Subject: Wing servo for our composite gliders

Hello,

We build composite model gliders and sell them ready to fly. We need a slim digital servo for ailerons and flaps that lies flat inside the wing, with a frame that we glue to the skin. We would take about 4,000 sets a year.

At 7.4 V it should stall at 1.08 N m (11 kg cm), hold a third of that for minutes, and swing 60 degrees in 0.12 s. It works 60 degrees to each side, usually on a 10 mm arm. Play at the output should stay below 0.6 degrees, or the flaps flutter. Hard landings will stall it.

The pocket in the wing is 12 mm deep, 48 mm wide and 60 mm long. A set may weigh 35 g. The servo must also fit frames already flying: two 3 mm holes 36 mm apart, a third on the centre line 35 mm from the pair, and an opening for a body up to 30.5 mm wide. Our arms have the 25-tooth, 5 mm spline and an M2.5 screw. Supply is 6 to 8.4 V through a three-way 2.54 mm servo plug rated 3 A, on at least 150 mm of lead.

The closed wing stays dry but reaches 45 °C in the sun. A pilot must be able to change a servo at the field through the hatch with a hand screwdriver.

We aim to pay no more than 70 euros a set. We understand that you have your own machine shop, presses, moulding and electronics assembly, and regular suppliers for castings, springs, motors, sintered parts, heat treatment and plating.

Please tell us what you would propose.

Kind regards,
Purchasing

# The design

**What the flap asks of the shaft**

On a 10 mm arm square to the pushrod, 1.08 N m is 108 N in the rod. The lasting third is 0.36 N m, or 36 N. So there are two load cases: a short stall, which nothing may break under, and the lasting load, which must leave real margin. The speed is 60 / 0.12 = 500 degrees a second, or 83 rpm.

**A motor as thick as the servo**

The pocket is 12 mm deep, and a 12 mm motor would fill it with no room for a gap to the skin. An 8 mm motor of the same length has 64 % of the volume and, roughly, of the torque. More reduction would win the torque back but lose the speed. I take a bought 10 mm coreless motor, 19.8 mm long: 25,000 rpm, and 6.3 mN m and 2.25 A at stall.

The case is 10 mm thick as well, so the 10.1 mm motor bore breaks through both broad faces. A 7.3 mm window on each side removes the feather edges and leaves 1.5 mm of wall beside it. The motor stands upright, parallel to the output, so spur gears are enough. Laid across the case it would need a crown or bevel stage.

**Reducing 271 to 1 inside 30 mm**

25,000 / 83 gives 300:1, but that would use up the 0.12 s at running speed and leave nothing for the start. Five meshes therefore give 271:1: 13:41, 13:55, 13:38, 11:30 and 11:28. The swing then runs in 0.108 s. I estimate the winding at 0.9 g on a radius of 3.7 mm, or 0.12 g cm², so the start costs about 1.2 × 10⁻⁸ × 2,618 / 0.0063 = 0.005 s more.

With 70 % efficiency the motor needs 1.08 / (271 × 0.7) = 5.7 mN m, and the amplifier is to limit it there. The stall torque holds down to 63 %, or about 69 % at 45 °C. The price is a lasting stall at 0.68 A, where 300:1 would need 0.61 A, and nearly a quarter more heat in the winding.

The five centre distances add up to 25.3 mm. In one row, with the motor and output gear at its ends, they would need a case about 40 mm wide. Existing frames allow 30.5 mm. The train therefore folds back and forth on two fixed pins 5.125 mm apart, and motor and output stand only 15 mm apart.

At a stall the output teeth carry 1.08 / 0.0042 = 257 N. Over a 2.9 mm face at module 0.3 that is 296 MPa, and tooth form and notch raise it to about 1,000 MPa in the roots. The flanks of the last two meshes see about 2,600 MPa, where case-hardened steel briefly bears some 2,400, so their faces must grow by about a fifth. Plastic and brass are out. All gears are case-hardened 16MnCr5, with 25 degree flanks in the last two meshes.

**Gears at 4,000 sets a year**

Our hobs begin at module 0.3, and the first four meshes are finer. Separate pinions and wheels would need joints in rims as thin as 0.34 mm. The price also speaks for fewer operations. So each compound gear is metal injection moulded in one piece, reamed, hardened and ground to length. We cannot grind bores this small, so the hardened gears are gauged and sorted to their pins, and some will be rejected.

The output shaft is moulded with its spline. Only its gear is hobbed, and its journals are ground.

The pins are bought needle rollers, 1 × 7.8 and 1.5 × 11.8 mm. Taken as a plain beam, the long one sees about 241 N × 1.6 mm / 0.33 mm³ = 1,170 MPa at a stall, so it has to be hardened steel. Both are pressed into the top case and steadied in the middle case.

**The largest bearing that fits**

The upper bearing is 5 × 9 × 2.5 mm and leaves 0.5 mm of case on each side. The gear pushes the shaft 257 N sideways and 120 N outward, and the rod adds 108 N beyond the bearing. With the arm square to the rod the upper bearing sees about 296 N at a stall, against a static rating of 169 N. That is a safety of 0.57, and 1.7 at the lasting load. With the arm at 60 degrees the same torque doubles the rod's force, and these fall to 0.4 and 1.2. A 10 mm bearing would break through the case, so needle rollers or a bronze bush must take its place, or the buyer must allow a lower stall torque. With the arm square to the rod, the lower bearing, 2 × 6 × 2.3 mm, has 1 and 3; at 60 degrees it has 0.8 and 2.3, and needs the same.

**Stops and position**

A bought 5 k potentiometer under the output shaft reads the angle. It costs less than a magnetic sensor with its magnet and chip. Its 220 degree track outlasts the mechanical stops at 90 degrees each way.

A lug under the output gear meets shoulders in the middle case. They overlap by only 0.68 × 2.5 mm, because the lower bearing passes between the shoulders. At stall torque that is 331 N / 1.7 mm² = 195 MPa on aluminium.

**Three layers of aluminium**

The case is 30 × 10 × 35.5 mm, split into a top case for the gears, a middle case for everything that needs alignment, and a lower case for the electronics. All three are milled from 6061-T6. Die casting would need three tools and still machining on every seat, and walls of 0.45 to 0.8 mm are hard to fill. A plastic case would hold the bearings less firmly and trap heat: a lasting stall at 0.68 A puts 0.68² × 3.3 = 1.5 W into the winding, which the bonded can passes to the metal. The servo stores about 20 J/K, so this warms it by up to 4.5 °C a minute.

Four M1.6 × 20 screws run from open corner pockets through the middle case into 4.3 mm of the lower case.

**Holding on to the wing**

The frame is 42 × 53 mm, moulded in ABS, with a flat gluing face of about 840 mm². Even the 216 N of a stall with the arm at 60 degrees is only 0.26 MPa on the glue. A 2 mm screw in a 3 mm lug hole would let the servo shift by up to a millimetre, so a 2.9 mm peg on the frame fills each hole and carries the side load. The screw runs down the peg's middle. It has to help in such a stall, when each upper peg sees 125 N, or 25 MPa, which is near the limit of ABS in shear. At 45 °C that leaves no sure margin, so the pegs must be of a stronger plastic. The frame holds case and screw tips 0.3 mm off the skin.

**Lead and amplifier**

The board stands beside the motor between two PET films, its tongue bonded into the middle case. It measures the motor current; firmware that the design still lacks must fold it back to 0.68 A in a lasting stall. The three 1.1 mm wires leave through a TPE grommet squeezed in a notch of the lower case. Its anchor inside is 4 mm thick. Outside, that would stand 1 mm into an old frame's rail, so there the grommet is 2 mm thick and in line with the lugs. Inside, each wire turns a quarter circle to its pad, so that a pull does not reach the solder directly. The motor and potentiometer wires lie in slack loops.

**Built upside down**

The top case lies on its face. Pins, upper bearing, output shaft and gears go in, then the lower bearing and the middle case, whose spigots guide it onto the pins. Motor, potentiometer, board and grommet follow, then the lower case and the screws. Three mounting screws release the servo from the wing, and four more open it. The board's silicone peels off, but motor and potentiometer are bonded and are replaced together with the middle case.

**Check against the request**

- Stall torque 1.08 N m: not shown at 45 °C. 271 × 0.0063 × 0.7 gives 1.2 N m cool but only about 1.1 hot, on an estimated efficiency; if the measured one is lower, the motor must be stronger. At a stall both bearings are past their static rating with the arm at 60 degrees; they, the teeth and the frame's pegs are to be changed as above and tested in hard stalls.
- Lasting 0.36 N m: met on the bearings, with a safety of 1.2 at the worst arm angle. Heat at 45 °C is to be tested.
- 60 degrees in 0.12 s: to be tested. At 7.4 V and without load, running and start take 0.108 + 0.005 = 0.113 s by calculation. That leaves only 0.007 s for friction and stopping.
- Travel of 60 degrees each way: met, with stops at 90.
- Play below 0.6 degrees: to be tested. I estimate 0.5, and it depends on the sorting of the gears.
- Pocket 12 × 48 × 60 mm: met, with 10.3 × 42 × 53.
- Holes 36 and 35 mm apart, body up to 30.5 mm: met by the holes and the 30 mm body, but the hold in old frames is not met yet. The grommet stands 3.1 mm out of one side. It is as thin there as the 2 mm lugs, to lie over an old frame's rail as they do; whether that frame leaves room for it is still to be checked. An old frame without pegs holds the servo by screw friction alone, so there a moulded sleeve must fill each lug hole tightly round its screw. Which screws those frames take is to be asked first: if the 3 mm holes are in the frame itself, a 2 mm screw won't grip.
- Spline and M2.5 arm screw: met in size, with 25 teeth on 4.9 mm and an M2.5 thread. The tooth form is to be tried on the buyer's arms.
- 35 g: estimated at 30 g from servos of this size, though the volumes of the parts point to about 33 g. To be weighed.
- 6 to 8.4 V, 3 A plug: met, since even an unlimited stall at 8.4 V draws 2.25 × 8.4 / 7.4 = 2.55 A. Lead: met, 180 mm.
- Hand screwdriver through the hatch: met, three cross-recess screws from one side.
- 4,000 a year: the processes suit it, but the machine hours for 12,000 milled case parts are still to be worked out.
- 70 euros: not costed. Moulded gears, standard pins, the potentiometer and a case without casting tools serve it.

Other weak spots: the motor windows are open, so dust can enter until a film covers them. There is no brake, so the flap goes free when the supply fails; whether it may is to be asked. A hard blow against the stops may mark the aluminium, so a landing's blow is to be worked out.

The model that follows still lacks the sleeves, whose bore depends on the old frames' screws; they hold up its release, as do the firmware and the changes named above.

design.py (build123d, millimetres) builds the pieces and their assembly, and ends with product, the parts list, where each made piece names the folder of its shop programs. Its other words: bodies: what moves as one, the first standing still; joins: how the copies of a body hold; joints: a tree, each at 0 in the pose drawn; stops: copies that meet at the end of a range; couples: gears, screws, belts and cables; cables: drawn only; order: each copy with the way it comes from, and how far; show: about six seconds of the product at work; stands: false if it is held, hung or bolted down; mounted: what a wall, door or bench holds; part_of: the larger machine; yearly: how many are made in a year; spec: the ratings, loads, sizes and flows of such a product; drives: what moves each axis; tools: tool points with their payload.

FILE: design.py
"""Slim high-voltage wing servo, 30 x 10 x 35.5, screwed into its glue-in frame."""
import math

from build123d import *


# Case: three layers on one outline
CASE_W, CASE_T, CASE_R = 30, 10, 0.7
LOWER_H, MIDDLE_H, TOP_H = 18.3, 9.2, 8
EDGE = 0.2  # chamfer round the top and the base
LEAD_IN, FINE_LEAD_IN = 0.3, 0.15  # chamfers at mouths and ends; the fine one where a wall or a seat has no room for more
FIT = 0.02  # play a side between a spigot and its pocket
BASE_Z = 6.3  # base of the case above the frame's lower edge
MIDDLE_Z = BASE_Z + LOWER_H
TOP_Z = MIDDLE_Z + MIDDLE_H
CASE_TOP = TOP_Z + TOP_H

# Lugs
LUG_T, LUG_OUT, LUG_HOLE, LUG_EDGE = 2, 6, 3, 0.1
SIDE_LUG_R, FOOT_LUG_W, FOOT_LUG_R = 1.2, 10, 0.7
MOUNT_SPAN, MOUNT_DROP = 36, 35  # the upper pair of holes, and the third below them
MOUNT_Z = CASE_TOP - 3.8
FOOT_Z = MOUNT_Z - MOUNT_DROP
MOUNT_PLACES = [(-MOUNT_SPAN / 2, MOUNT_Z), (MOUNT_SPAN / 2, MOUNT_Z), (0, FOOT_Z)]

# Case screws, M1.6, in open corner pockets
CORNER, CORNER_DEPTH = 2.8, 1.5
SCREW_SPAN_X, SCREW_SPAN_Y = CASE_W - CORNER, CASE_T - CORNER
SCREW_HEAD, SCREW_HEAD_H = 2.5, 1.1
SCREW_D, SCREW_PITCH, SCREW_L = 1.6, 0.35, 20
SCREW_CLEAR, SCREW_THREAD_DEPTH = 1.7, 5

# Mounting screws: 2 mm, thread-forming, with a washer head
MOUNT_FLANGE, MOUNT_FLANGE_H, MOUNT_HEAD, MOUNT_HEAD_H = 5.8, 0.5, 3.2, 1.7
MOUNT_D, MOUNT_PITCH, MOUNT_L, MOUNT_TIP = 2, 0.6, 6, 0.7

# Motor and its windows
MOTOR_X, MOTOR_D, MOTOR_L, MOTOR_R = -6.75, 10, 19.8, 0.8
CAP_H, CAP_KEY, CAP_KEY_DEPTH = 1.2, 2, 0.5
WINDOW_W, WINDOW_H = 7.3, 20
WINDOW_Z = BASE_Z + 4.5
MOTOR_TOP = WINDOW_Z + WINDOW_H
MOTOR_BORE = 10.1  # bonding gap round the can
MOTOR_NOSE, MOTOR_NOSE_H, MOTOR_SHAFT, MOTOR_SHAFT_L = 3.5, 0.5, 1, 1.9
MOTOR_FLAT, MOTOR_PINION_L, BOND = 0.85, 1.2, 0.02  # the pinion slips onto a flat and is bonded, so no press loads its hub or the motor
TAG_SPAN, TAG_W, TAG_T, TAG_L = 5, 1, 0.2, 1.4  # solder tags under the end cap

# Gear train: five meshes from the motor to the output, folded back on two pins
# Case-hardened teeth. In the last two meshes a stall gives about 1000 MPa in the roots and 2600 on the flanks; the lasting torque gives 330 and 1500.
MODULE = (0.15, 0.15, 0.2, 0.25, 0.3)
PINION_TEETH = (13, 13, 13, 11, 11)
WHEEL_TEETH = (41, 55, 38, 30, 28)
FACE = (0.45, 0.5, 0.8, 1.6, 2.9)
PRESSURE_ANGLE = (20, 20, 20, 25, 25)
SHIFT = (0.4, 0.4, 0.45, 0.35, 0.4)  # in modules; pinions are shifted out, which leaves a thick rim round the bore
PINION_ADDENDUM, PINION_DEDENDUM = (0.75, 0.75, 0.8, 0.85, 0.85), (1.25, 1.25, 1.25, 1.15, 1.15)  # in modules; stub teeth with tips 0.1 wide
WHEEL_ADDENDUM, WHEEL_DEDENDUM = (1, 1, 1, 0.95, 0.95), 1.25  # in modules
BACKLASH = (0.01, 0.01, 0.01, 0.005, 0.005)  # taken off each tooth; with RUN the output has 0.5 degrees of free play
WHEEL_GAP, END_PLAY, PINION_OVER = 0.2, 0.03, 0.05  # between two wheels; over each gear; a pinion beyond its wheel
DECK, BOSS_H = 0.7, 0.15
CENTRES = [MODULE[k] * (PINION_TEETH[k] + WHEEL_TEETH[k]) / 2 for k in (0, 3, 3, 3, 4)]  # three meshes span the same two pins
WHEEL_SHIFT = [a / m - (p + w) / 2 - x for a, m, p, w, x in zip(CENTRES, MODULE, PINION_TEETH, WHEEL_TEETH, SHIFT)]
PIN_A_X = MOTOR_X + CENTRES[0]
PIN_B_X = PIN_A_X + CENTRES[1]
OUTPUT_X = PIN_B_X + CENTRES[4]
AXIS_X = (MOTOR_X, PIN_A_X, PIN_B_X, PIN_A_X, PIN_B_X, OUTPUT_X)
LEVEL = [MOTOR_TOP + DECK + BOSS_H + WHEEL_GAP * k + sum(FACE[:k]) for k in range(5)]  # underside of each wheel

# Gear pins: needle rollers to DIN 5402, pressed into the top case; the middle case steadies their free ends
PIN_A_D, PIN_A_L, PIN_B_D, PIN_B_L = 1, 7.8, 1.5, 11.8
PIN_B_FLOOR = 1  # between the long pin's end and the top face; it holds the drill's point too
PIN_A_Z, PIN_B_Z = MOTOR_TOP + 0.05, CASE_TOP - PIN_B_FLOOR - PIN_B_L
PIN_SPARE = 0.4  # one hole of each pin is so much deeper, for the tolerance of its length
GRIP, SLIP = 0.01, 0.01  # interference in the top case, play in the middle case
RUN, BORE_EDGE = 0.01, 0.1  # play of a gear on its pin; bores this small can't be ground, so the hardened gears are gauged and sorted to the pins' grades
GEAR_BORE = (MOTOR_SHAFT + BOND, PIN_A_D + RUN, PIN_B_D + RUN, PIN_A_D + RUN, PIN_B_D + RUN)
UNIT_PLAY = 0.05  # between the fixed and the moving part of a bought unit

# Output shaft: 25-tooth, 5 mm servo spline, tapped M2.5 for an arm's screw
SPLINE_TEETH, SPLINE_D, SPLINE_ROOT, SPLINE_OUT, SPLINE_CHAMFER = 25, 4.9, 4.4, 3.5, 0.45
SPLINE_MODULE, SPLINE_ANGLE = 0.19, 37.5
SHAFT_HOLE = 5.3
ARM_SCREW, ARM_SCREW_PITCH, ARM_SCREW_DEPTH, ARM_SCREW_MOUTH = 2.5, 0.45, 5, 2.9
NECK_D, HUB_D, SHAFT_PLAY = 2.8, 5.8, 0.05
STUB_D, STUB_FLAT, STUB_L = 1.6, 1.3, 3  # D stub, a push fit in the potentiometer
STUB_FLAT_L = 2.7  # the flat ends clear of the potentiometer's rotor, so that the lower bearing takes the end thrust

# End stops: a lug under the output gear swings between two shoulders of the middle case
TRAVEL = 90
STOP_W, STOP_REACH, STOP_DEPTH = 1.4, 3.6, 2.5  # the lug stays inside the roots of the gear, out of the hob's way
STOP_ROOM_R, STOP_CORNER_R = 4.2, 0.5
STOP_Z = TOP_Z - STOP_DEPTH

# Ball bearings (bore, outside, width): push fits, shut in between the shaft's shoulders and their seats' floors
# The upper one is the largest that the case takes. Static safety: upper 1.7 at the lasting load and 0.57 at a stall, lower 3 and 1.
UPPER_BEARING, LOWER_BEARING = (5, 9, 2.5), (2, 6, 2.3)  # MR95 and 692, static ratings 169 and 99 N
UPPER_GUIDE, LOWER_SEAT, TOP_SKIN = UPPER_BEARING[1] + 0.1, LOWER_BEARING[1] + 0.01, 0.45
RING, RELIEF = 0.45, 0.1  # face of a ring; recess that frees the inner ring
UPPER_BEARING_Z = CASE_TOP - TOP_SKIN - UPPER_BEARING[2]
LOWER_BEARING_Z = STOP_Z - WHEEL_GAP - RELIEF - LOWER_BEARING[2]
SHAFT_Z = LOWER_BEARING_Z - STUB_L

# Inside the cases
GEAR_ROOM_R, FIRST_WELL_R, BOSS_D = 4.4, 3.5, 2.8
RIB_W, POCKET_R = 3, 2.1
NOSE_R, NOSE_X, NOSE_DEPTH = 1.6, 12.8, 3.5
SPIGOT_X, SPIGOT_H = 12.9, 3.2  # a spigot at each end locates the top case before the pins reach their holes
BAY_X0, BAY_X1, BAY_T, FLOOR = -1, 12.5, 8.4, 1.2  # electronics bay of the lower case
TAG_ROOM_D, CHANNEL_W = 8.4, 4.2
KEY_X1, KEY_H = 3.7, 1  # block under the middle case that clocks the lower case

# Potentiometer
POT_W, POT_H, POT_R, POT_PLAY, POT_ROTOR = 8, 3, 1.6, 0.1, 4
POT_PIN_PITCH, POT_PIN_Y, POT_PIN_L = 2, 3, 1.4
POT_TOP = LOWER_BEARING_Z - 0.7

# Board, bonded by its tongue in a slot of the middle case and clear of the lower case all round, and its insulating films
BOARD_W, BOARD_H, BOARD_T = 12.4, 15.4, 0.8
BOARD_X, BOARD_Y, BOARD_Z = -0.8, 1, MIDDLE_Z - KEY_H - BOARD_H
TONGUE_X0, TONGUE_X1, TONGUE_H, GROOVE_W = 0.6, 3.8, 3.6, 1
FILM_W, FILM_H, FILM_T, FILM_R = 9, 15, 0.1, 1
PAD_L, PAD_W = 2, 1.2
LEAD_PAD_X, LEAD_PAD_Y, LEAD_PAD_PITCH = 5.7, 10.2, 1.5
POT_PAD_X, POT_PAD_Y, POT_PAD_PITCH = 2.6, 13.6, 1.45
MOTOR_PAD_X, MOTOR_PAD_Y = 1.6, (4.5, 8.5)

# Lead and grommet
LEAD_Z, WIRE = BASE_Z + 16.1, 1.1
FLANGE_H, FLANGE_L = 6.1, 1
SLEEVE_H, SLEEVE_TIP_H, SLEEVE_L, GROMMET_R = 5, 4.5, 3.1, 0.4
NOTCH_W, SQUEEZE, ANCHOR_L, ANCHOR_T = 2.4, 0.3, 0.7, 4  # the squeezed neck grips the lead
NOTCH_DEPTH = 2 * (MIDDLE_Z - LEAD_Z)
MOTOR_WIRE, POT_WIRE = 0.7, 0.5
PLUG_L, PLUG_W, PLUG_T, PLUG_PITCH, PLUG_KEY = 14, 7.9, 2.7, 2.54, 0.7  # JR servo plug
PLUG_X = 58

# Frame
FRAME_W, FRAME_H, FRAME_R, FRAME_FOOT_R, FRAME_PLATE, DRAFT = 42, 53, 3.3, 2.5, 1.5, 1
OPENING_W, OPENING_Z0, OPENING_Z1 = 30.8, 5.6, 50
FRAME_DEPTH = 4.3  # keeps the case and the screws' tips 0.3 off the wing's skin
FRAME_WALL, FRAME_RIB_Z, FRAME_RIB_H = 1.4, 14.7, 3
GAP_Z0, GAP_Z1 = 18.4, 26.2  # the walls stop where the lead may cross
SCALLOP_Z, SCALLOP_R, SCALLOP_DEPTH = 23.4, 3, 0.5
NIB_Z, NIB_R, NIB_OUT = 11, 0.8, 0.25  # a nib on each side of the opening
PILOT, SPARE_DROP = 1.4, 4
PEG_D, PEG_H = 2.9, 1.7  # a peg fills each lug's hole and takes the pushrod's force; its screw swells it tight
FRAME_BOSS, FRAME_ROOT_R = 4, 0.4
EJECTOR_D, EJECTOR_DEPTH, EJECTOR_X, EJECTOR_Z = 2.6, 0.1, 18.7, (3, 18, 50)

UP = (Align.CENTER, Align.CENTER, Align.MIN)
DOWN = (Align.CENTER, Align.CENTER, Align.MAX)


def polar(radius, angle):
    return radius * math.cos(angle), radius * math.sin(angle)


def toothed(module, teeth, pressure_angle, shift, root, tip, thinning=0):
    """The outline of an involute gear with a tooth on +X; one arc, tangent to both flanks, rounds each root."""
    alpha, gap = math.radians(pressure_angle), math.pi / teeth
    base = module * teeth / 2 * math.cos(alpha)
    half = (module * (math.pi / 2 + 2 * shift * math.tan(alpha)) - thinning) / (module * teeth) + math.tan(alpha) - alpha  # of a tooth, on the base circle

    def flank(roll, side):
        return polar(base * math.hypot(1, roll), side * (half - roll + math.atan(roll)))

    def lowest(roll):
        """The root radius that an arc leaves if it touches the flanks at this roll angle."""
        turn = roll + gap - half
        return base * (1 / math.cos(turn) - math.tan(turn) + roll)

    top = math.sqrt(tip ** 2 - base ** 2) / base
    foot = min((top * k / 1000 for k in range(1000)), key=lambda roll: abs(lowest(roll) - root))
    with BuildLine(mode=Mode.PRIVATE) as tooth:
        for side in (-1, 1):
            Spline([flank(foot + (top - foot) * k / 4, side) for k in range(5)], tangents=[polar(1, side * (half - roll)) for roll in (foot, top)])
        ThreePointArc(flank(top, -1), (tip, 0), flank(top, 1))
        ThreePointArc(flank(foot, 1), polar(lowest(foot), gap), Vector(flank(foot, -1)).rotate(Axis.Z, 360 / teeth))
    with BuildSketch(mode=Mode.PRIVATE) as outline:
        make_face([edge.rotate(Axis.Z, 360 * k / teeth) for k in range(teeth) for edge in tooth.edges()])
    return outline.sketch


def pinion_radii(mesh):
    """Root and tip."""
    return [MODULE[mesh] * (PINION_TEETH[mesh] / 2 + SHIFT[mesh] + height) for height in (-PINION_DEDENDUM[mesh], PINION_ADDENDUM[mesh])]


def wheel_radii(mesh):
    """Root and tip."""
    return [MODULE[mesh] * (WHEEL_TEETH[mesh] / 2 + WHEEL_SHIFT[mesh] + height) for height in (-WHEEL_DEDENDUM, WHEEL_ADDENDUM[mesh])]


def pinion_outline(mesh):
    return toothed(MODULE[mesh], PINION_TEETH[mesh], PRESSURE_ANGLE[mesh], SHIFT[mesh], *pinion_radii(mesh), BACKLASH[mesh])


def wheel_outline(mesh):
    return toothed(MODULE[mesh], WHEEL_TEETH[mesh], PRESSURE_ANGLE[mesh], WHEEL_SHIFT[mesh], *wheel_radii(mesh), BACKLASH[mesh])


def thrust_hub_r(axis):
    """The hub on a pinion's end stays just inside the roots of its teeth."""
    return pinion_radii(axis)[0] - MODULE[axis] / 10


def gear_height(axis):
    """A gear reaches from its own level to just under what lies above it."""
    return (UPPER_BEARING_Z if axis == 4 else LEVEL[axis + 1]) - END_PLAY - LEVEL[axis - 1]


def gear_turns():
    """The angle of each axis, motor first, at which all teeth mesh with the output at neutral."""
    turns = [0]
    for mesh in reversed(range(5)):
        way = 0 if AXIS_X[mesh + 1] > AXIS_X[mesh] else 180
        turns.insert(0, (way + (180 - WHEEL_TEETH[mesh] * (turns[0] - way - 180)) / PINION_TEETH[mesh]) % (360 / PINION_TEETH[mesh]))
    return turns


def lug_plate(width, z0, z1, radius, holes):
    """A plate on the case's mid plane, with broken edges and chamfered holes at (x, z)."""
    with BuildPart(mode=Mode.PRIVATE) as plate:
        with BuildSketch(Plane.XZ):
            with Locations((0, (z0 + z1) / 2)):
                RectangleRounded(width, z1 - z0, radius)
            with Locations(*holes):
                Circle(LUG_HOLE / 2, mode=Mode.SUBTRACT)
        extrude(amount=LUG_T / 2, both=True)
        chamfer(plate.faces().filter_by(Axis.Y).edges(), LUG_EDGE)
    return plate.part


def from_below(z):
    return Plane((0, 0, z), x_dir=(1, 0, 0), z_dir=(0, 0, -1))


def mouth(face, length, width, radius, size):
    """The cut of a lead-in round a pocket with round corners; the face looks out of the metal."""
    with BuildPart(mode=Mode.PRIVATE) as cut:
        with BuildSketch(face.offset(-LEAD_IN)):
            RectangleRounded(length, width, radius)
        extrude(amount=size, taper=-45)
    return cut.part


def notch(face, length, width, depth):
    """The cut of a notch along x with a lead-in on both flanks; the face looks out of the metal."""
    flank = [(width / 2, -depth), (width / 2, -LEAD_IN), (width / 2 + LEAD_IN, 0)]
    with BuildPart(mode=Mode.PRIVATE) as cut:
        with BuildSketch(face.location * Plane.YZ.location):
            Polygon(*flank, *[(-y, z) for y, z in reversed(flank)], align=None)
        extrude(amount=length / 2, both=True)
    return cut.part


def make_top_case():
    rib_z, ceiling = LEVEL[4] - TOP_Z, UPPER_BEARING_Z - TOP_Z
    with BuildPart() as case:
        with BuildSketch():
            RectangleRounded(CASE_W, CASE_T, CASE_R)
        extrude(amount=TOP_H)
        with BuildSketch(Plane.XY.offset(TOP_H)):  # corner pockets for the screw heads
            with GridLocations(CASE_W, CASE_T, 2, 2):
                RectangleRounded(2 * CORNER, 2 * CORNER, CORNER / 2)
        extrude(amount=-CORNER_DEPTH, mode=Mode.SUBTRACT)
        chamfer(case.faces().sort_by(Axis.Z)[-1].edges(), EDGE)
        add(lug_plate(CASE_W + 2 * LUG_OUT, 0, TOP_H, SIDE_LUG_R, [(side * MOUNT_SPAN / 2, MOUNT_Z - TOP_Z) for side in (-1, 1)]))
        with BuildSketch():  # the lugs' broken edge stops at the case
            Rectangle(CASE_W, 2 * LUG_T)
        extrude(amount=rib_z)
        with BuildSketch():  # gear room
            SlotCenterToCenter(2 * OUTPUT_X, 2 * GEAR_ROOM_R)
        extrude(amount=rib_z, mode=Mode.SUBTRACT)
        with BuildSketch():  # a nose at each end for the spigots
            with GridLocations(OUTPUT_X + NOSE_X, 0, 2, 1):
                SlotCenterToCenter(NOSE_X - OUTPUT_X, 2 * NOSE_R)
        extrude(amount=NOSE_DEPTH, mode=Mode.SUBTRACT)
        with BuildSketch(Plane.XY.offset(rib_z)) as rooms:  # deeper on both sides of the rib that carries the first pin
            SlotCenterToCenter(2 * OUTPUT_X, 2 * GEAR_ROOM_R)
            with Locations((PIN_A_X, 0)):
                Rectangle(RIB_W, CASE_T, mode=Mode.SUBTRACT)
            fillet([v for v in rooms.vertices() if abs(v.X - PIN_A_X) < RIB_W], POCKET_R)
        extrude(amount=ceiling - rib_z, mode=Mode.SUBTRACT)
        with Locations(from_below(0)):
            with Locations((OUTPUT_X, 0)):  # room of the output gear, which leads the upper bearing to its seat
                CounterSinkHole(UPPER_GUIDE / 2, UPPER_GUIDE / 2 + FINE_LEAD_IN, ceiling, 90)
        with Locations(from_below(ceiling)):
            with Locations((OUTPUT_X, 0)):  # seat of the upper bearing
                Hole(UPPER_BEARING[1] / 2, UPPER_BEARING[2])
                Hole(UPPER_BEARING[1] / 2 - RING, UPPER_BEARING[2] + RELIEF)
                Hole(SHAFT_HOLE / 2)
            with Locations((PIN_B_X, 0)):
                CounterSinkHole((PIN_B_D - GRIP) / 2, PIN_B_D / 2 + FINE_LEAD_IN, PIN_B_Z + PIN_B_L - UPPER_BEARING_Z, 90)
        with Locations(from_below(rib_z)):
            with Locations((PIN_A_X, 0)):
                CounterSinkHole((PIN_A_D - GRIP) / 2, PIN_A_D / 2 + FINE_LEAD_IN, PIN_A_Z + PIN_A_L + PIN_SPARE - LEVEL[4], 90)
        with GridLocations(SCREW_SPAN_X, SCREW_SPAN_Y, 2, 2):
            Hole(SCREW_CLEAR / 2)
    return case.part


def make_middle_case():
    floors = [z - BOSS_H - MIDDLE_Z for z in LEVEL[:2]]
    with BuildPart() as case:
        with BuildSketch():
            RectangleRounded(CASE_W, CASE_T, CASE_R)
        extrude(amount=MIDDLE_H)
        with BuildSketch(Plane.XY.offset(MIDDLE_H)):  # spigots for the top case
            SlotCenterToCenter(2 * NOSE_X, 2 * (NOSE_R - FIT))
            Rectangle(2 * SPIGOT_X, CASE_T, mode=Mode.SUBTRACT)
        extrude(amount=SPIGOT_H)
        chamfer(case.edges().group_by(Axis.Z)[-1], LEAD_IN)
        with BuildSketch():  # key block for the lower case
            with Locations(((BAY_X0 + FIT + KEY_X1) / 2, 0)):
                RectangleRounded(KEY_X1 - BAY_X0 - FIT, BAY_T - 2 * FIT, POCKET_R)
        extrude(amount=-KEY_H)
        chamfer(case.faces().sort_by(Axis.Z)[0].edges(), LEAD_IN)
        add(notch(from_below(-KEY_H).shift_origin((0, BOARD_Y, -KEY_H)), CASE_W, GROOVE_W, KEY_H), mode=Mode.SUBTRACT)  # groove that leads the board's tongue in
        with BuildSketch():  # slot in which the tongue is bonded
            with Locations((BOARD_X + (TONGUE_X0 + TONGUE_X1) / 2, BOARD_Y)):
                SlotCenterToCenter(TONGUE_X1 - TONGUE_X0, GROOVE_W)
        extrude(amount=TONGUE_H - KEY_H, mode=Mode.SUBTRACT)
        with BuildSketch(Plane.XY.offset(MIDDLE_H)) as stop_room:  # room in which the stop lug swings
            with Locations((OUTPUT_X, 0)):
                Circle(STOP_ROOM_R)
            with Locations((OUTPUT_X - STOP_W / 2, 0)):
                Rectangle(CASE_T, CASE_T, align=(Align.MAX, Align.CENTER), mode=Mode.SUBTRACT)
            fillet([v for v in stop_room.vertices() if v.X < OUTPUT_X], STOP_CORNER_R)
        extrude(amount=-STOP_DEPTH - WHEEL_GAP, mode=Mode.SUBTRACT)
        with BuildSketch(Plane.XY.offset(floors[1])):  # well of the second and third wheels
            with Locations(((PIN_A_X + PIN_B_X) / 2, 0)):
                SlotCenterToCenter(CENTRES[1], 2 * GEAR_ROOM_R)
        extrude(amount=MIDDLE_H - floors[1], mode=Mode.SUBTRACT)
        with Locations((PIN_A_X, 0, floors[1])):  # well of the first wheel
            Hole(FIRST_WELL_R, floors[1] - floors[0])
        with Locations((PIN_A_X, 0, floors[0]), (PIN_B_X, 0, floors[1])):  # thrust bosses
            Cylinder(BOSS_D / 2, BOSS_H, align=UP)
        with Locations((PIN_A_X, 0, floors[0] + BOSS_H)):
            CounterSinkHole((PIN_A_D + SLIP) / 2, PIN_A_D / 2 + FINE_LEAD_IN, LEVEL[0] - PIN_A_Z + PIN_SPARE, 90)
        with Locations((PIN_B_X, 0, floors[1] + BOSS_H)):
            CounterSinkHole((PIN_B_D + SLIP) / 2, PIN_B_D / 2 + LEAD_IN, LEVEL[1] - PIN_B_Z + PIN_SPARE, 90)
        with Locations((OUTPUT_X, 0, MIDDLE_H)):  # seat of the lower bearing
            CounterSinkHole(LOWER_SEAT / 2, LOWER_SEAT / 2 + LEAD_IN, TOP_Z - LOWER_BEARING_Z, 90)
            Hole(LOWER_BEARING[1] / 2 - RING)
        with Locations(from_below(-KEY_H)):
            with Locations((MOTOR_X, 0)):  # the motor's nose is the pilot, its can is bonded; the lead-in runs up the key block
                CounterSinkHole(MOTOR_BORE / 2, MOTOR_BORE / 2 + LEAD_IN + KEY_H, MOTOR_TOP - MIDDLE_Z + KEY_H, 90)
                Hole(MOTOR_NOSE / 2)
        with BuildSketch():  # upper part of the motor windows
            with Locations((MOTOR_X, 0)):
                Rectangle(WINDOW_W, CASE_T)
        extrude(amount=MOTOR_TOP - MIDDLE_Z, mode=Mode.SUBTRACT)
        with BuildSketch():  # pocket of the potentiometer
            with Locations((OUTPUT_X, 0)):
                RectangleRounded(POT_W + 2 * POT_PLAY, POT_W + 2 * POT_PLAY, POT_R)
        extrude(amount=POT_TOP - MIDDLE_Z, mode=Mode.SUBTRACT)
        add(mouth(from_below(0).shift_origin((OUTPUT_X, 0, 0)), POT_W + 2 * POT_PLAY, POT_W + 2 * POT_PLAY, POT_R, LEAD_IN + KEY_H), mode=Mode.SUBTRACT)
        with GridLocations(SCREW_SPAN_X, SCREW_SPAN_Y, 2, 2):
            Hole(SCREW_CLEAR / 2)
    return case.part


def make_lower_case():
    with BuildPart() as case:
        with BuildSketch():
            RectangleRounded(CASE_W, CASE_T, CASE_R)
        extrude(amount=LOWER_H)
        chamfer(case.faces().sort_by(Axis.Z)[0].edges(), EDGE)
        add(lug_plate(FOOT_LUG_W, -LUG_OUT, FLOOR, FOOT_LUG_R, [(0, FOOT_Z - BASE_Z)]))
        with BuildSketch(Plane.XY.offset(LOWER_H)):  # electronics bay, room under the motor, and the wire channel between them
            with Locations(((BAY_X0 + BAY_X1) / 2, 0)):
                RectangleRounded(BAY_X1 - BAY_X0, BAY_T, POCKET_R)
            with Locations((MOTOR_X, 0)):
                Circle(TAG_ROOM_D / 2)
                Rectangle(-MOTOR_X + POCKET_R, CHANNEL_W, align=(Align.MIN, Align.CENTER))
        extrude(amount=FLOOR - LOWER_H, mode=Mode.SUBTRACT)
        with BuildSketch(Plane.XY.offset(LOWER_H)):  # motor bore and lower part of the windows
            with Locations((MOTOR_X, 0)):
                Circle(MOTOR_BORE / 2)
                Rectangle(WINDOW_W, CASE_T)
        extrude(amount=WINDOW_Z - MIDDLE_Z, mode=Mode.SUBTRACT)
        with Locations((MOTOR_X, 0, LOWER_H)):  # lead-ins for the motor and the key block
            Cone(MOTOR_BORE / 2, MOTOR_BORE / 2 + LEAD_IN, LEAD_IN, align=DOWN, mode=Mode.SUBTRACT)
        add(mouth(Plane(((BAY_X0 + BAY_X1) / 2, 0, LOWER_H)), BAY_X1 - BAY_X0, BAY_T, POCKET_R, LEAD_IN), mode=Mode.SUBTRACT)
        add(notch(Plane((BAY_X1, 0, LOWER_H)), CASE_W - 2 * BAY_X1, NOTCH_W, NOTCH_DEPTH), mode=Mode.SUBTRACT)  # notch for the grommet
        with Locations((0, 0, LOWER_H)):
            with GridLocations(SCREW_SPAN_X, SCREW_SPAN_Y, 2, 2):
                Hole(SCREW_D / 2, SCREW_THREAD_DEPTH)
    return case.part


def flatted(diameter, across):
    """A circle with a flat toward +X."""
    with BuildSketch(mode=Mode.PRIVATE) as section:
        Circle(diameter / 2)
        with Locations((across - diameter / 2, 0)):
            Rectangle(diameter, diameter, align=(Align.MIN, Align.CENTER), mode=Mode.SUBTRACT)
    return section.sketch


def gear_piece(axis):
    """The pinion of this axis, in one piece with the wheel that the axis before it drives."""
    # The fine teeth are moulded in steel, since hobs begin at module 0.3
    with BuildPart() as gear:
        extrude(pinion_outline(axis), FACE[axis - 1] + WHEEL_GAP + FACE[axis] + PINION_OVER, dir=(0, 0, 1))
        extrude(wheel_outline(axis - 1), FACE[axis - 1], dir=(0, 0, 1))
        Cylinder(thrust_hub_r(axis), gear_height(axis), align=UP)  # keeps the teeth's ends off what lies above
        with Locations(from_below(0)):
            CounterSinkHole(GEAR_BORE[axis] / 2, GEAR_BORE[axis] / 2 + BORE_EDGE, counter_sink_angle=90)
    return gear.part


def make_motor_pinion():
    with BuildPart() as pinion:
        extrude(pinion_outline(0), MOTOR_PINION_L, dir=(0, 0, 1))
        extrude(flatted(GEAR_BORE[0], MOTOR_FLAT + BOND), MOTOR_PINION_L, dir=(0, 0, 1), mode=Mode.SUBTRACT)
    return pinion.part


def make_first_gear():
    return gear_piece(1)


def make_second_gear():
    return gear_piece(2)


def make_third_gear():
    return gear_piece(3)


def make_fourth_gear():
    return gear_piece(4)


def shaft_steps():
    """(diameter, lower end, upper end) of the stub, lower journal, neck, hub, upper journal and spline."""
    ends = [z - SHAFT_Z for z in (SHAFT_Z, LOWER_BEARING_Z, LOWER_BEARING_Z + LOWER_BEARING[2], LEVEL[4], UPPER_BEARING_Z - SHAFT_PLAY, CASE_TOP - FINE_LEAD_IN, CASE_TOP + SPLINE_OUT)]
    return list(zip((STUB_D, LOWER_BEARING[0], NECK_D, HUB_D, UPPER_BEARING[0], SPLINE_D), ends, ends[1:]))


def output_body():
    steps = shaft_steps()
    (_, spline_z, length), gear_z = steps[-1], LEVEL[4] - SHAFT_Z
    with BuildPart() as shaft:
        with BuildSketch(Plane.XZ) as profile:
            for diameter, bottom, top in steps:
                with Locations((0, bottom)):
                    Rectangle(diameter / 2, top - bottom, align=Align.MIN)
            for corner, size in (((STUB_D / 2, 0), EDGE), ((LOWER_BEARING[0] / 2, STUB_L), FINE_LEAD_IN), ((SPLINE_D / 2, length), SPLINE_CHAMFER)):
                chamfer(profile.vertices().sort_by_distance(corner)[0], size)
            Polygon((SPLINE_D / 2, spline_z), (UPPER_BEARING[0] / 2, spline_z - LEAD_IN), (UPPER_BEARING[0] / 2, spline_z), align=None, mode=Mode.SUBTRACT)  # lead-in of the upper journal
        revolve(axis=Axis.Z)
        with BuildSketch(Plane.XY.offset(gear_z)):  # output gear
            add(wheel_outline(4))
        extrude(amount=FACE[4])
        with BuildSketch(Plane.XY.offset(gear_z)):  # stop lug
            Rectangle(STOP_REACH, STOP_W, align=(Align.MIN, Align.CENTER))
        extrude(amount=STOP_Z - LEVEL[4])
        with BuildSketch(Plane.XY.offset(spline_z)):  # grooves of the spline
            Circle(SPLINE_D)
            add(toothed(SPLINE_MODULE, SPLINE_TEETH, SPLINE_ANGLE, 0, SPLINE_ROOT / 2, UPPER_BEARING[0] / 2, BACKLASH[0]), mode=Mode.SUBTRACT)
        extrude(amount=length - spline_z, mode=Mode.SUBTRACT)
        with Locations((STUB_FLAT - STUB_D / 2, 0, 0)):  # flat that turns the potentiometer
            Box(STUB_D, STUB_D, STUB_FLAT_L, align=(Align.MIN, Align.CENTER, Align.MIN), mode=Mode.SUBTRACT)
    return shaft.part


def make_output_shaft():
    with BuildPart() as shaft:
        add(output_body())
        with Locations((0, 0, shaft_steps()[-1][2])):
            CounterSinkHole(ARM_SCREW / 2, ARM_SCREW_MOUTH / 2, ARM_SCREW_DEPTH, 90)
    return shaft.part


def make_frame():
    """The gluing face lies on z = 0; y runs up the frame."""
    inner, outer = OPENING_W / 2, OPENING_W / 2 + FRAME_WALL
    pilots = MOUNT_PLACES + [(side * MOUNT_SPAN / 2, MOUNT_Z - SPARE_DROP) for side in (-1, 1)]
    with BuildPart() as frame:
        with BuildSketch() as outline:
            Rectangle(FRAME_W, FRAME_H, align=(Align.CENTER, Align.MIN))
            fillet(outline.vertices().group_by(Axis.Y)[0], FRAME_FOOT_R)
            fillet(outline.vertices().group_by(Axis.Y)[-1], FRAME_R)
        extrude(amount=FRAME_PLATE, taper=DRAFT)
        with BuildSketch(Plane.XY.offset(FRAME_PLATE)):  # walls round the case, and bosses under the lugs
            with Locations((0, OPENING_Z0 - FRAME_WALL)):
                Rectangle(2 * outer, GAP_Z0 - OPENING_Z0 + FRAME_WALL, align=(Align.CENTER, Align.MIN))
            with Locations((0, GAP_Z1)):
                Rectangle(2 * outer, OPENING_Z1 - GAP_Z1 - EDGE, align=(Align.CENTER, Align.MIN))
        extrude(amount=FRAME_DEPTH - FRAME_PLATE, taper=DRAFT)
        with BuildSketch(Plane.XY.offset(FRAME_PLATE)):
            with Locations(*[(side * MOUNT_SPAN / 2, MOUNT_Z - SPARE_DROP / 2) for side in (-1, 1)]):
                SlotCenterToCenter(SPARE_DROP, FRAME_BOSS, rotation=90)
            with Locations((0, FOOT_Z)):
                Circle(FRAME_BOSS / 2)
        extrude(amount=FRAME_DEPTH - FRAME_PLATE, taper=DRAFT)
        with BuildSketch(Plane.XY.offset(FRAME_PLATE)):  # a cross rib on each rail
            with Locations((0, FRAME_RIB_Z)):
                Rectangle(FRAME_W - 2 * (EDGE + FRAME_ROOT_R), FRAME_WALL)
        extrude(amount=FRAME_RIB_H - FRAME_PLATE, taper=DRAFT)
        plate_top = frame.faces().filter_by(Axis.Z).sort_by(Axis.Z)[1]
        fillet([edge for wire in plate_top.inner_wires() for edge in wire.edges()], FRAME_ROOT_R)
        with BuildSketch():
            with Locations((0, (OPENING_Z0 + OPENING_Z1) / 2)):
                Rectangle(OPENING_W, OPENING_Z1 - OPENING_Z0)
        extrude(amount=FRAME_DEPTH, taper=-DRAFT, mode=Mode.SUBTRACT)
        with Locations(*[(side * (inner + SCALLOP_DEPTH - SCALLOP_R), SCALLOP_Z) for side in (-1, 1)]):
            Hole(SCALLOP_R)
        with BuildSketch():
            with Locations(*[(side * (inner - NIB_OUT + NIB_R), NIB_Z) for side in (-1, 1)]):
                Circle(NIB_R)
        extrude(amount=FRAME_DEPTH, taper=DRAFT)
        with Locations(*[(x, y, FRAME_DEPTH) for x, y in MOUNT_PLACES]):  # pegs
            Cone(PEG_D / 2, PEG_D / 2 - PEG_H * math.tan(math.radians(DRAFT)), PEG_H, align=UP)
        fillet(frame.edges(Select.LAST).filter_by(GeomType.CIRCLE).group_by(Axis.Z)[0], LUG_EDGE)
        chamfer(frame.edges().filter_by(GeomType.CIRCLE).group_by(Axis.Z)[-1], EDGE)
        with Locations(*pilots):
            Hole(PILOT / 2)
        with Locations(*[(side * EJECTOR_X, z, FRAME_PLATE) for side in (-1, 1) for z in EJECTOR_Z]):  # ejector marks
            Hole(EJECTOR_D / 2, EJECTOR_DEPTH)
    return frame.part


def grommet_body():
    """x runs along the lead, from the outer face of the case."""
    neck_l, neck_h = CASE_W / 2 - BAY_X1, NOTCH_DEPTH + SQUEEZE
    with BuildPart() as body:
        with BuildSketch(Plane.XZ) as outside:  # flange and sleeve, as thin as the lugs and in line with them
            Rectangle(FLANGE_L, FLANGE_H, align=(Align.MIN, Align.CENTER))
            fillet(outside.vertices().group_by(Axis.X)[-1], GROMMET_R)
            Polygon((0, -SLEEVE_H / 2), (SLEEVE_L, -SLEEVE_TIP_H / 2), (SLEEVE_L, SLEEVE_TIP_H / 2), (0, SLEEVE_H / 2), align=None)
            fillet(outside.vertices().group_by(Axis.X)[-1], GROMMET_R)
        extrude(amount=LUG_T / 2, both=True)
        with BuildSketch(Plane.YZ):  # neck, squeezed in the notch
            RectangleRounded(NOTCH_W + SQUEEZE, neck_h, GROMMET_R)
        extrude(amount=-neck_l)
        with BuildSketch(Plane.YZ.offset(-neck_l)):  # anchor behind the wall
            RectangleRounded(ANCHOR_T, neck_h, GROMMET_R)
        extrude(amount=-ANCHOR_L)
    return body.part


def make_grommet():
    with BuildPart() as grommet:
        add(grommet_body())
        with BuildSketch(Plane.YZ):
            SlotOverall(3 * WIRE, WIRE, rotation=90)
        extrude(amount=FLANGE_H, both=True, mode=Mode.SUBTRACT)
    return grommet.part


def board_outline():
    tip, root = BOARD_H + TONGUE_H, TONGUE_X0  # the tongue has bevels at its root and its tip
    return [(0, 0), (BOARD_W, 0), (BOARD_W, BOARD_H), (TONGUE_X1 + root, BOARD_H), (TONGUE_X1, BOARD_H + root), (TONGUE_X1, tip - LEAD_IN),
            (TONGUE_X1 - LEAD_IN, tip), (TONGUE_X0 + LEAD_IN, tip), (TONGUE_X0, tip - LEAD_IN), (TONGUE_X0, BOARD_H + root), (0, BOARD_H)]


def make_board():
    with BuildPart() as board:
        with BuildSketch():
            Polygon(*board_outline(), align=None)
        extrude(amount=BOARD_T)
    return board.part


def make_insulating_film():
    with BuildPart() as film:
        with BuildSketch():
            RectangleRounded(FILM_W, FILM_H, FILM_R)
        extrude(amount=FILM_T)
    return film.part


def make_motor_can():
    """The front face lies on z = 0."""
    with BuildPart() as can:
        Cylinder(MOTOR_D / 2, MOTOR_L - CAP_H, align=DOWN)
        fillet(can.edges().sort_by(Axis.Z)[-1], MOTOR_R)
        Cylinder(MOTOR_NOSE / 2, MOTOR_NOSE_H, align=UP)
        chamfer(can.edges().sort_by(Axis.Z)[-1], FINE_LEAD_IN)
        Hole((MOTOR_SHAFT + UNIT_PLAY) / 2)
    return can.part


def make_motor_cap():
    with BuildPart() as cap:
        with Locations((0, 0, -MOTOR_L)):
            Cylinder(MOTOR_D / 2, CAP_H, align=UP)
            chamfer(cap.edges().sort_by(Axis.Z)[0], FINE_LEAD_IN)
            with GridLocations(0, MOTOR_D, 1, 2):
                Box(CAP_KEY, 2 * CAP_KEY_DEPTH, CAP_H, align=UP, mode=Mode.SUBTRACT)
            Cylinder(MOTOR_NOSE / 2, MOTOR_NOSE_H, align=DOWN)
            with GridLocations(TAG_SPAN, 0, 2, 1):
                Box(TAG_T, TAG_W, TAG_L, align=DOWN)
    return cap.part


def make_motor_rotor():
    with BuildPart() as rotor:
        with Locations((0, 0, MOTOR_SHAFT_L)):
            Cylinder(MOTOR_SHAFT / 2, MOTOR_SHAFT_L + MOTOR_L - CAP_H - UNIT_PLAY, align=DOWN)
        chamfer(rotor.edges().sort_by(Axis.Z)[-1], MOTOR_SHAFT / 10)
        with Locations((MOTOR_FLAT - MOTOR_SHAFT / 2, 0, MOTOR_SHAFT_L)):  # the pinion stops at the flat's end
            Box(MOTOR_SHAFT, MOTOR_SHAFT, MOTOR_PINION_L, align=(Align.MIN, Align.CENTER, Align.MAX), mode=Mode.SUBTRACT)
    return rotor.part


def make_potentiometer_body():
    """The mounting face lies on z = 0."""
    with BuildPart() as body:
        with BuildSketch():
            RectangleRounded(POT_W, POT_W, POT_R)
        extrude(amount=-POT_H)
        chamfer(body.faces().sort_by(Axis.Z)[-1].edges(), EDGE)
        Hole((POT_ROTOR + UNIT_PLAY) / 2, POT_H - 2 * EDGE)
        with Locations((0, POT_PIN_Y, -POT_H)):
            with GridLocations(POT_PIN_PITCH, 0, 3, 1):
                Box(TAG_W, TAG_T, POT_PIN_L, align=DOWN)
    return body.part


def make_potentiometer_rotor():
    with BuildPart() as rotor:
        Cylinder(POT_ROTOR / 2, POT_H - 2 * EDGE - UNIT_PLAY, align=DOWN)
        extrude(flatted(STUB_D, STUB_FLAT), POT_H, dir=(0, 0, -1), mode=Mode.SUBTRACT)
    return rotor.part


def bearing_ring(bearing, outer):
    """One ring of a ball bearing; the outer one is drawn with the balls' room filled"""
    bore, outside, width = bearing
    with BuildPart() as ring:
        Cylinder(outside / 2 if outer else bore / 2 + RING, width, align=UP)
        Hole(bore / 2 + RING + UNIT_PLAY if outer else bore / 2)
        if outer:
            with Locations((0, 0, 0), (0, 0, width)):
                Hole(outside / 2 - RING, RELIEF)
            chamfer(ring.edges().filter_by(GeomType.CIRCLE).group_by(SortBy.RADIUS)[-1], RELIEF)
    return ring.part


def make_upper_bearing_outer():
    return bearing_ring(UPPER_BEARING, True)


def make_upper_bearing_inner():
    return bearing_ring(UPPER_BEARING, False)


def make_lower_bearing_outer():
    return bearing_ring(LOWER_BEARING, True)


def make_lower_bearing_inner():
    return bearing_ring(LOWER_BEARING, False)


def needle_roller(diameter, length):
    with BuildPart() as pin:
        Cylinder(diameter / 2, length, align=UP)
        fillet(pin.edges().filter_by(GeomType.CIRCLE), diameter / 10)
    return pin.part


def make_short_gear_pin():
    return needle_roller(PIN_A_D, PIN_A_L)


def make_long_gear_pin():
    return needle_roller(PIN_B_D, PIN_B_L)


def cross_recess(head_d, head_h):
    """The cut of a cross recess in a head that stands on z = 0."""
    with BuildPart(mode=Mode.PRIVATE) as recess:
        with Locations((0, 0, head_h)):
            Cone(head_d / 10, head_d / 3, 0.7 * head_h, align=DOWN)
        with BuildSketch():
            Rectangle(head_d, head_d / 6)
            Rectangle(head_d / 6, head_d)
        extrude(amount=head_h, mode=Mode.INTERSECT)
    return recess.part


def make_case_screw():
    with BuildPart() as screw:
        Cylinder(SCREW_HEAD / 2, SCREW_HEAD_H, align=UP)
        fillet(screw.edges().sort_by(Axis.Z)[-1], SCREW_HEAD_H / 2)
        fillet(screw.edges().sort_by(Axis.Z)[0], EDGE)
        Cylinder(SCREW_D / 2, SCREW_L, align=DOWN)
        chamfer(screw.edges().sort_by(Axis.Z)[0], EDGE)
        add(cross_recess(SCREW_HEAD, SCREW_HEAD_H), mode=Mode.SUBTRACT)
    return screw.part


def make_mounting_screw():
    with BuildPart() as screw:
        Cylinder(MOUNT_HEAD / 2, MOUNT_HEAD_H, align=UP)
        fillet(screw.edges().sort_by(Axis.Z)[-1], MOUNT_FLANGE_H)
        Cylinder(MOUNT_FLANGE / 2, MOUNT_FLANGE_H, align=UP)
        chamfer(screw.edges().filter_by(GeomType.CIRCLE).group_by(SortBy.RADIUS)[-1], LUG_EDGE)
        Cylinder(MOUNT_D / 2, MOUNT_L, align=DOWN)
        chamfer(screw.edges().sort_by(Axis.Z)[0], MOUNT_TIP)
        add(cross_recess(MOUNT_HEAD, MOUNT_HEAD_H), mode=Mode.SUBTRACT)
    return screw.part


def make_plug():
    """Three sockets along +x; two bevelled edges key it."""
    with BuildPart() as plug:
        Box(PLUG_L, PLUG_W, PLUG_T, align=(Align.MIN, Align.CENTER, Align.MIN))
        chamfer(plug.edges().filter_by(Axis.X).group_by(Axis.Z)[-1], PLUG_KEY)
        with Locations((PLUG_L, 0, PLUG_T / 2)):
            with GridLocations(0, PLUG_PITCH, 1, 3):
                Box(PLUG_L, PLUG_KEY, PLUG_KEY, mode=Mode.SUBTRACT)
    return plug.part


TURN = gear_turns()
SCREW_PLACES = [(x * SCREW_SPAN_X / 2, y * SCREW_SPAN_Y / 2) for x in (-1, 1) for y in (-1, 1)]
FILM_X, FILM_Z = (BAY_X0 + BAY_X1) / 2, BASE_Z + FLOOR + 0.5 + FILM_H / 2


def on_axis(axis, z):
    return Location((AXIS_X[axis], 0, z), (0, 0, TURN[axis]))

if __name__ == "__main__":
    case_screw, mounting_screw, film = make_case_screw(), make_mounting_screw(), make_insulating_film()
    assembly = Compound(children=[
        Location((0, -LUG_T / 2 - FRAME_DEPTH, 0), (-90, 0, 180)) * make_frame(),  # Frame-1
        Location((0, 0, BASE_Z)) * make_lower_case(),  # Lower case-1
        Location((0, 0, MIDDLE_Z)) * make_middle_case(),  # Middle case-1
        Location((0, 0, TOP_Z)) * make_top_case(),  # Top case-1
        Location((MOTOR_X, 0, MOTOR_TOP)) * make_motor_can(),  # Motor can-1
        Location((MOTOR_X, 0, MOTOR_TOP)) * make_motor_cap(),  # Motor cap-1
        on_axis(0, MOTOR_TOP) * make_motor_rotor(),  # Motor rotor-1
        on_axis(0, MOTOR_TOP + MOTOR_SHAFT_L - MOTOR_PINION_L) * make_motor_pinion(),  # Motor pinion-1
        Location((PIN_A_X, 0, PIN_A_Z)) * make_short_gear_pin(),  # Short gear pin-1
        Location((PIN_B_X, 0, PIN_B_Z)) * make_long_gear_pin(),  # Long gear pin-1
        on_axis(1, LEVEL[0]) * make_first_gear(),  # First gear-1
        on_axis(2, LEVEL[1]) * make_second_gear(),  # Second gear-1
        on_axis(3, LEVEL[2]) * make_third_gear(),  # Third gear-1
        on_axis(4, LEVEL[3]) * make_fourth_gear(),  # Fourth gear-1
        on_axis(5, SHAFT_Z) * make_output_shaft(),  # Output shaft-1
        on_axis(5, UPPER_BEARING_Z) * make_upper_bearing_outer(),  # Upper bearing outer-1
        on_axis(5, UPPER_BEARING_Z) * make_upper_bearing_inner(),  # Upper bearing inner-1
        on_axis(5, LOWER_BEARING_Z) * make_lower_bearing_outer(),  # Lower bearing outer-1
        on_axis(5, LOWER_BEARING_Z) * make_lower_bearing_inner(),  # Lower bearing inner-1
        on_axis(5, POT_TOP) * make_potentiometer_body(),  # Potentiometer body-1
        on_axis(5, POT_TOP) * make_potentiometer_rotor(),  # Potentiometer rotor-1
        Location((BOARD_X, BOARD_Y + BOARD_T / 2, BOARD_Z), (90, 0, 0)) * make_board(),  # Board-1
        *[Location((FILM_X, side * BAY_T / 2, FILM_Z), (side * 90, 0, 0)) * film for side in (-1, 1)],  # Insulating film
        Location((CASE_W / 2, 0, LEAD_Z)) * make_grommet(),  # Grommet-1
        Location((PLUG_X, 0, 0)) * make_plug(),  # Plug-1
        *[Location((x, y, CASE_TOP - CORNER_DEPTH)) * case_screw for x, y in SCREW_PLACES],  # Case screw
        *[Location((x, LUG_T / 2, z), (-90, 0, 0)) * mounting_screw for x, z in MOUNT_PLACES],  # Mounting screw
    ])

AXES = ("motor", "first gear", "second gear", "third gear", "fourth gear", "output")
GEARS = ("Motor pinion-1", "First gear-1", "Second gear-1", "Third gear-1", "Fourth gear-1", "Output shaft-1")
MOTOR = "coreless motor 10 x 19.8, shaft 1 with a flat, 7.4 V, 25000 rpm, 6.3 mN m and 2.25 A at stall"
POTENTIOMETER = "servo potentiometer 8 x 8 x 3, 5k linear, 220 degrees, hollow D rotor"
UPPER, LOWER = "ball bearing MR95, 5 x 9 x 2.5", "ball bearing 692, 2 x 6 x 2.3"
GEAR_STEEL = {"material": "case-hardening steel 16MnCr5", "finish": "steel"}
BEARING_STEEL = {"material": "bearing steel 100Cr6", "finish": "steel"}


def board_point(x, y, side, wire):
    """Where a wire lies on a pad of the board's front (-1) or back (1)."""
    return [BOARD_X + x, BOARD_Y + side * (BOARD_T + wire) / 2, BOARD_Z + y]


def lead_wire(k, colour):
    """Ground (1), supply (0) or signal (-1): from its pad through the grommet to the plug. Of its 180 mm a third is drawn"""
    z, step = LEAD_Z + k * WIRE, k * WIRE
    pad = board_point(LEAD_PAD_X - k * LEAD_PAD_PITCH, LEAD_PAD_Y - PAD_L / 4, -1, WIRE)
    way = [(pad, [0, 0, 1]), ([pad[0] + z - pad[2], 0, z], [1, 0, 0]),  # a quarter turn keeps a pull on the lead off the pad
           ([BAY_X1 - ANCHOR_L, 0, z], [1, 0, 0]), ([CASE_W / 2 + SLEEVE_L, 0, z], [1, 0, 0]),
           ([27, 0, z + 1.1], [1, 0, 0]), ([36, 0, z + 0.5], [1, 0, -0.15]),
           ([46 + 0.7 * step, 0.7 * step, 12], [0.15, 0, -1]), ([PLUG_X - 3, step, PLUG_T / 2], [1, 0, 0]), ([PLUG_X, k * WIRE * 1.3, PLUG_T / 2], [1, 0, 0])]
    return {"d": WIRE, "finish": colour, "through": [["case", *point] for point in way]}


def motor_wire(k, colour):
    """From its tag through the channel, and round a slack loop in front of the board to its pad."""
    tag = [MOTOR_X + (2 * k - 1) * TAG_SPAN / 2, (k - 1) * TAG_W / 2, MOTOR_TOP - MOTOR_L - TAG_L + MOTOR_WIRE / 2]
    pad = board_point(MOTOR_PAD_X, MOTOR_PAD_Y[k], -1, MOTOR_WIRE)
    x, y, z = 5, -1.5 - k, BOARD_Z + 1.2 * k  # where the loop begins
    radius = (pad[2] - z) / 2
    way = [(tag, [1, -0.3, -0.3]), ([BAY_X0, -1.2, z], [1, 0, 0]), ([x, y, z], [1, 0, 0]),
           ([x + radius, y, z + radius], [0, 0, 1]), ([x, y, pad[2]], [-1, 0, 0]), (pad, [-1, 1, 0])]
    return {"d": MOTOR_WIRE, "finish": colour, "through": [["case", *point] for point in way]}


def potentiometer_wire(k, colour):
    """From its pin down a slack loop behind the board, and up to its pad."""
    pin = [OUTPUT_X + k * POT_PIN_PITCH, POT_PIN_Y, POT_TOP - POT_H - POT_PIN_L]
    pad = board_point(POT_PAD_X - k * POT_PAD_PITCH, POT_PAD_Y, 1, POT_WIRE)
    y, z, radius = 3.7, 17, (pin[0] - pad[0]) / 2  # where the loop begins
    way = [(pin, [0, 0, -1]), ([pin[0], y, z], [0, 0, -1]), ([pin[0] - radius, y, z - radius], [-1, 0, 0]), ([pad[0], y, z], [0, 0, 1]), (pad, [0, 0, 1])]
    return {"d": POT_WIRE, "finish": colour, "through": [["case", *point] for point in way]}


product = {
    "name": "HV wing servo with mounting frame",
    "yearly": 4000,
    "pieces": {
        "Frame": {"folder": "frame", "material": "ABS", "finish": "#f4f2f8 plastic"},
        "Lower case": {"folder": "lower_case", "material": "aluminium 6061-T6", "finish": "#d4d7dd anodised aluminium"},
        "Middle case": {"folder": "middle_case", "material": "aluminium 6061-T6", "finish": "#f5b000 anodised aluminium"},
        "Top case": {"folder": "top_case", "material": "aluminium 6061-T6", "finish": "#c4c8d0 anodised aluminium"},
        "Motor can": {"bought": MOTOR, "material": "steel, nickel plated", "finish": "nickel", "grams": 7.4},
        "Motor cap": {"bought": MOTOR, "material": "PBT-GF30", "finish": "black plastic", "grams": 0.3},
        "Motor rotor": {"bought": MOTOR, "material": "stainless steel", "finish": "steel", "grams": 0.15},  # the shaft alone; the winding counts with the can
        "Motor pinion": {"folder": "motor_pinion", **GEAR_STEEL},
        "Short gear pin": {"bought": "needle roller 1 x 7.8 G2, DIN 5402", **BEARING_STEEL},
        "Long gear pin": {"bought": "needle roller 1.5 x 11.8 G2, DIN 5402", **BEARING_STEEL},
        "First gear": {"folder": "first_gear", **GEAR_STEEL},
        "Second gear": {"folder": "second_gear", **GEAR_STEEL},
        "Third gear": {"folder": "third_gear", **GEAR_STEEL},
        "Fourth gear": {"folder": "fourth_gear", **GEAR_STEEL},
        "Output shaft": {"folder": "output_shaft", "material": "case-hardening steel 16MnCr5", "finish": "#85878a steel"},
        "Upper bearing outer": {"bought": UPPER, **BEARING_STEEL, "grams": 0.4},
        "Upper bearing inner": {"bought": UPPER, **BEARING_STEEL, "grams": 0.14},
        "Lower bearing outer": {"bought": LOWER, **BEARING_STEEL, "grams": 0.22},
        "Lower bearing inner": {"bought": LOWER, **BEARING_STEEL, "grams": 0.06},
        "Potentiometer body": {"bought": POTENTIOMETER, "material": "PBT-GF30", "finish": "black plastic", "grams": 0.35},
        "Potentiometer rotor": {"bought": POTENTIOMETER, "material": "acetal (POM)", "finish": "white plastic", "grams": 0.05},
        "Board": {"folder": "board", "material": "FR4", "finish": "green"},
        "Insulating film": {"folder": "insulating_film", "material": "PET", "finish": "#c87818 plastic"},
        "Grommet": {"folder": "grommet", "material": "TPE", "finish": "black rubber"},
        "Plug": {"bought": "JR servo plug, 3 crimped sockets at 2.54 mm, 3 A", "material": "PBT-GF30", "finish": "black plastic", "grams": 0.5},
        "Case screw": {"bought": "precision pan head screw M1.6 x 20, cross recess, head 2.5, with a locking patch", "material": "steel, nickel plated", "finish": "nickel",
                       "threads": [{"male": True, "d": SCREW_D, "pitch": SCREW_PITCH, "from": [0, 0, 0], "to": [0, 0, -SCREW_L]}]},
        "Mounting screw": {"bought": "washer head tapping screw 2 x 6, cross recess", "material": "steel, nickel plated", "finish": "nickel",
                           "threads": [{"male": True, "d": MOUNT_D, "pitch": -MOUNT_PITCH, "from": [0, 0, 0], "to": [0, 0, -MOUNT_L]}]},
    },
    "bodies": {
        "case": ["Middle case-1"],
        "motor": ["Motor rotor-1", "Motor pinion-1"],
        **{AXES[k]: [GEARS[k]] for k in (1, 2, 3, 4)},
        "output": ["Output shaft-1", "Upper bearing inner-1", "Lower bearing inner-1", "Potentiometer rotor-1"],
    },
    "joins": [
        ["Motor can-1", "Middle case-1", "glue"],
        ["Potentiometer body-1", "Middle case-1", "glue"],
        ["Insulating film-1", "Lower case-1", "glue"],
        ["Insulating film-2", "Lower case-1", "glue"],
        ["Board-1", "Middle case-1", "glue"],  # silicone, which peels off for service
        ["Motor pinion-1", "Motor rotor-1", "glue"],  # retaining compound; the flat drives
        ["Short gear pin-1", "Top case-1", "press"],
        ["Long gear pin-1", "Top case-1", "press"],
    ],
    "joints": [
        # The range is from stop to stop; the usual commands ask for 60 degrees each way.
        {"name": "output", "type": "hinge", "on": "case", "moves": "output", "at": [OUTPUT_X, 0, CASE_TOP], "axis": [0, 0, 1], "range": [-TRAVEL, TRAVEL]},
        *[{"name": AXES[k], "type": "hinge", "on": "case", "moves": AXES[k], "at": [AXIS_X[k], 0, LEVEL[k]], "axis": [0, 0, 1]} for k in range(5)],
    ],
    "stops": [{"joint": "output", "at": end, "between": ["Output shaft-1", "Middle case-1"]} for end in (-TRAVEL, TRAVEL)],
    "couples": [{"follows": AXES[k], "drive": AXES[k + 1], "ratio": -WHEEL_TEETH[k] / PINION_TEETH[k], "between": [GEARS[k], GEARS[k + 1]]} for k in reversed(range(5))],
    # 271 : 1 runs 60 degrees in 0.108 s, and gives 1.08 N m (11 kg cm) at stall down to an efficiency of 63 %; greased, the train has 70 %.
    # The current limit is trimmed to that torque, also at 8.4 V. A third of it may last: 0.68 A, and 1.5 W in the winding, which the bonded can passes to the case.
    "drives": [{"joint": "output", "by": ["Motor can-1", "Motor rotor-1"], "rated": 0.36, "peak": 1.08, "speed": 554, "brake": False}],
    "tools": [{"on": "Output shaft-1", "at": [OUTPUT_X, 0, CASE_TOP + SPLINE_OUT], "payload_kg": 3.6}],
    # Rails: VBAT, 6 to 8.4 V (7.4 rated) and 2.25 A at stall, from the receiver over the red and brown wires of the lead (plug 3 A) to J1;
    #        +3V3, 5 mA, from the regulator U2 to the controller U1, the current amplifier U3 and the potentiometer.
    # Motor: H bridge Q1 to Q4 on VBAT, from the pads M1 over two 0.7 mm wires. There is no brake; both lower switches on short the motor.
    # Current: the bridge returns through the 10 milliohm shunt R11. U3 makes 1 V of each ampere (2.55 V stalled at 8.4 V), which U1 reads through R10 and C6.
    #          U1 limits the torque by it, and folds back to 0.68 A in a stall.
    # Potentiometer: +3V3, wiper and ground over three 0.5 mm wires to RV1; the wiper reaches U1's converter through R9 and C5.
    # Command: the pulse on the orange wire reaches U1 through R1. There is no stop button; cutting the supply removes the torque.
    # U1 takes its control loop and current limits over the test pad TP1; that firmware is not part of this design.
    "cables": [
        lead_wire(1, "#5a3a32 plastic"), lead_wire(0, "#e02838 plastic"), lead_wire(-1, "#ffa820 plastic"),
        motor_wire(0, "black plastic"), motor_wire(1, "red plastic"),
        potentiometer_wire(-1, "red plastic"), potentiometer_wire(0, "white plastic"), potentiometer_wire(1, "black plastic"),
    ],
    "order": [
        {"group": "servo", "steps": [
            {"put": ["Top case-1"]},  # it lies on its top face, so that all that follows is lowered into it
            # The long pin is pressed to the floor of its hole; the short one until the ram's sleeve stops on the joint face.
            {"put": ["Short gear pin-1", "Long gear pin-1"], "from": [0, 0, -1], "travel": 12},
            {"put": ["Upper bearing outer-1", "Upper bearing inner-1"], "from": [0, 0, -1], "travel": 15},
            *[{"put": [gear], "from": [0, 0, -1], "travel": 18} for gear in reversed(GEARS[1:])],  # a matched set in molybdenum grease, the output at neutral
            {"put": ["Lower bearing outer-1", "Lower bearing inner-1"], "from": [0, 0, -1], "travel": 10},
            {"put": ["Middle case-1"], "from": [0, 0, -1], "travel": 15},  # it meets the lower bearing, the spigots' noses, the long pin and the short pin, in that order
            {"group": "motor", "steps": [{"put": ["Motor can-1", "Motor cap-1", "Motor rotor-1"]}, {"put": ["Motor pinion-1"], "from": [0, 0, 1], "travel": 5}]},
            {"put": ["@motor"], "from": [0, 0, -1], "travel": 15},
            # All eight wires are soldered to the board on the bench, and three of them to the potentiometer; only the motor's two tags are soldered in place.
            {"put": ["Potentiometer body-1", "Potentiometer rotor-1"], "from": [0, 0, -1], "travel": 10},  # centres itself on the stub before the glue sets
            {"put": ["Board-1"], "from": [0, 0, -1], "travel": 10},
            {"put": ["Grommet-1"], "from": [0, 0, -1], "travel": 10},
            {"group": "lower case", "steps": [{"put": ["Lower case-1"]}, {"put": ["Insulating film-1", "Insulating film-2"], "from": [0, 0, 1], "travel": 20}]},
            {"put": ["@lower case"], "from": [0, 0, -1], "travel": 20},
            {"put": [f"Case screw-{k}" for k in (1, 2, 3, 4)], "from": [0, 0, 1], "travel": 25}]},
        {"put": ["Frame-1"]},
        {"put": ["@servo"], "from": [0, 1, 0], "travel": 15},
        {"put": [f"Mounting screw-{k}" for k in (1, 2, 3)], "from": [0, 1, 0], "travel": 12},
        {"put": ["Plug-1"], "from": [1, 0, 0], "travel": 10},  # it comes crimped on the lead, whose other end is threaded through the grommet
    ],
    "show": [{"move": {"output": 60}, "seconds": 1.2}, {"move": {"output": -60}, "seconds": 2}, {"move": {"output": 30}, "seconds": 1.6}, {"move": {"output": 0}, "seconds": 1.2}],
    "stands": False,
    "mounted": ["Frame-1"],
    "part_of": "model aircraft wing",
    "spec": {"grams": 30, "volts": 7.4, "watts": 17,
             "loads": [{"joint": "output", "newton_metres": 1.08}, {"on": "Output shaft-1", "newtons": 108, "way": [1, 0, 0], "at": [OUTPUT_X, 0, CASE_TOP + SPLINE_OUT / 2]}]},
}
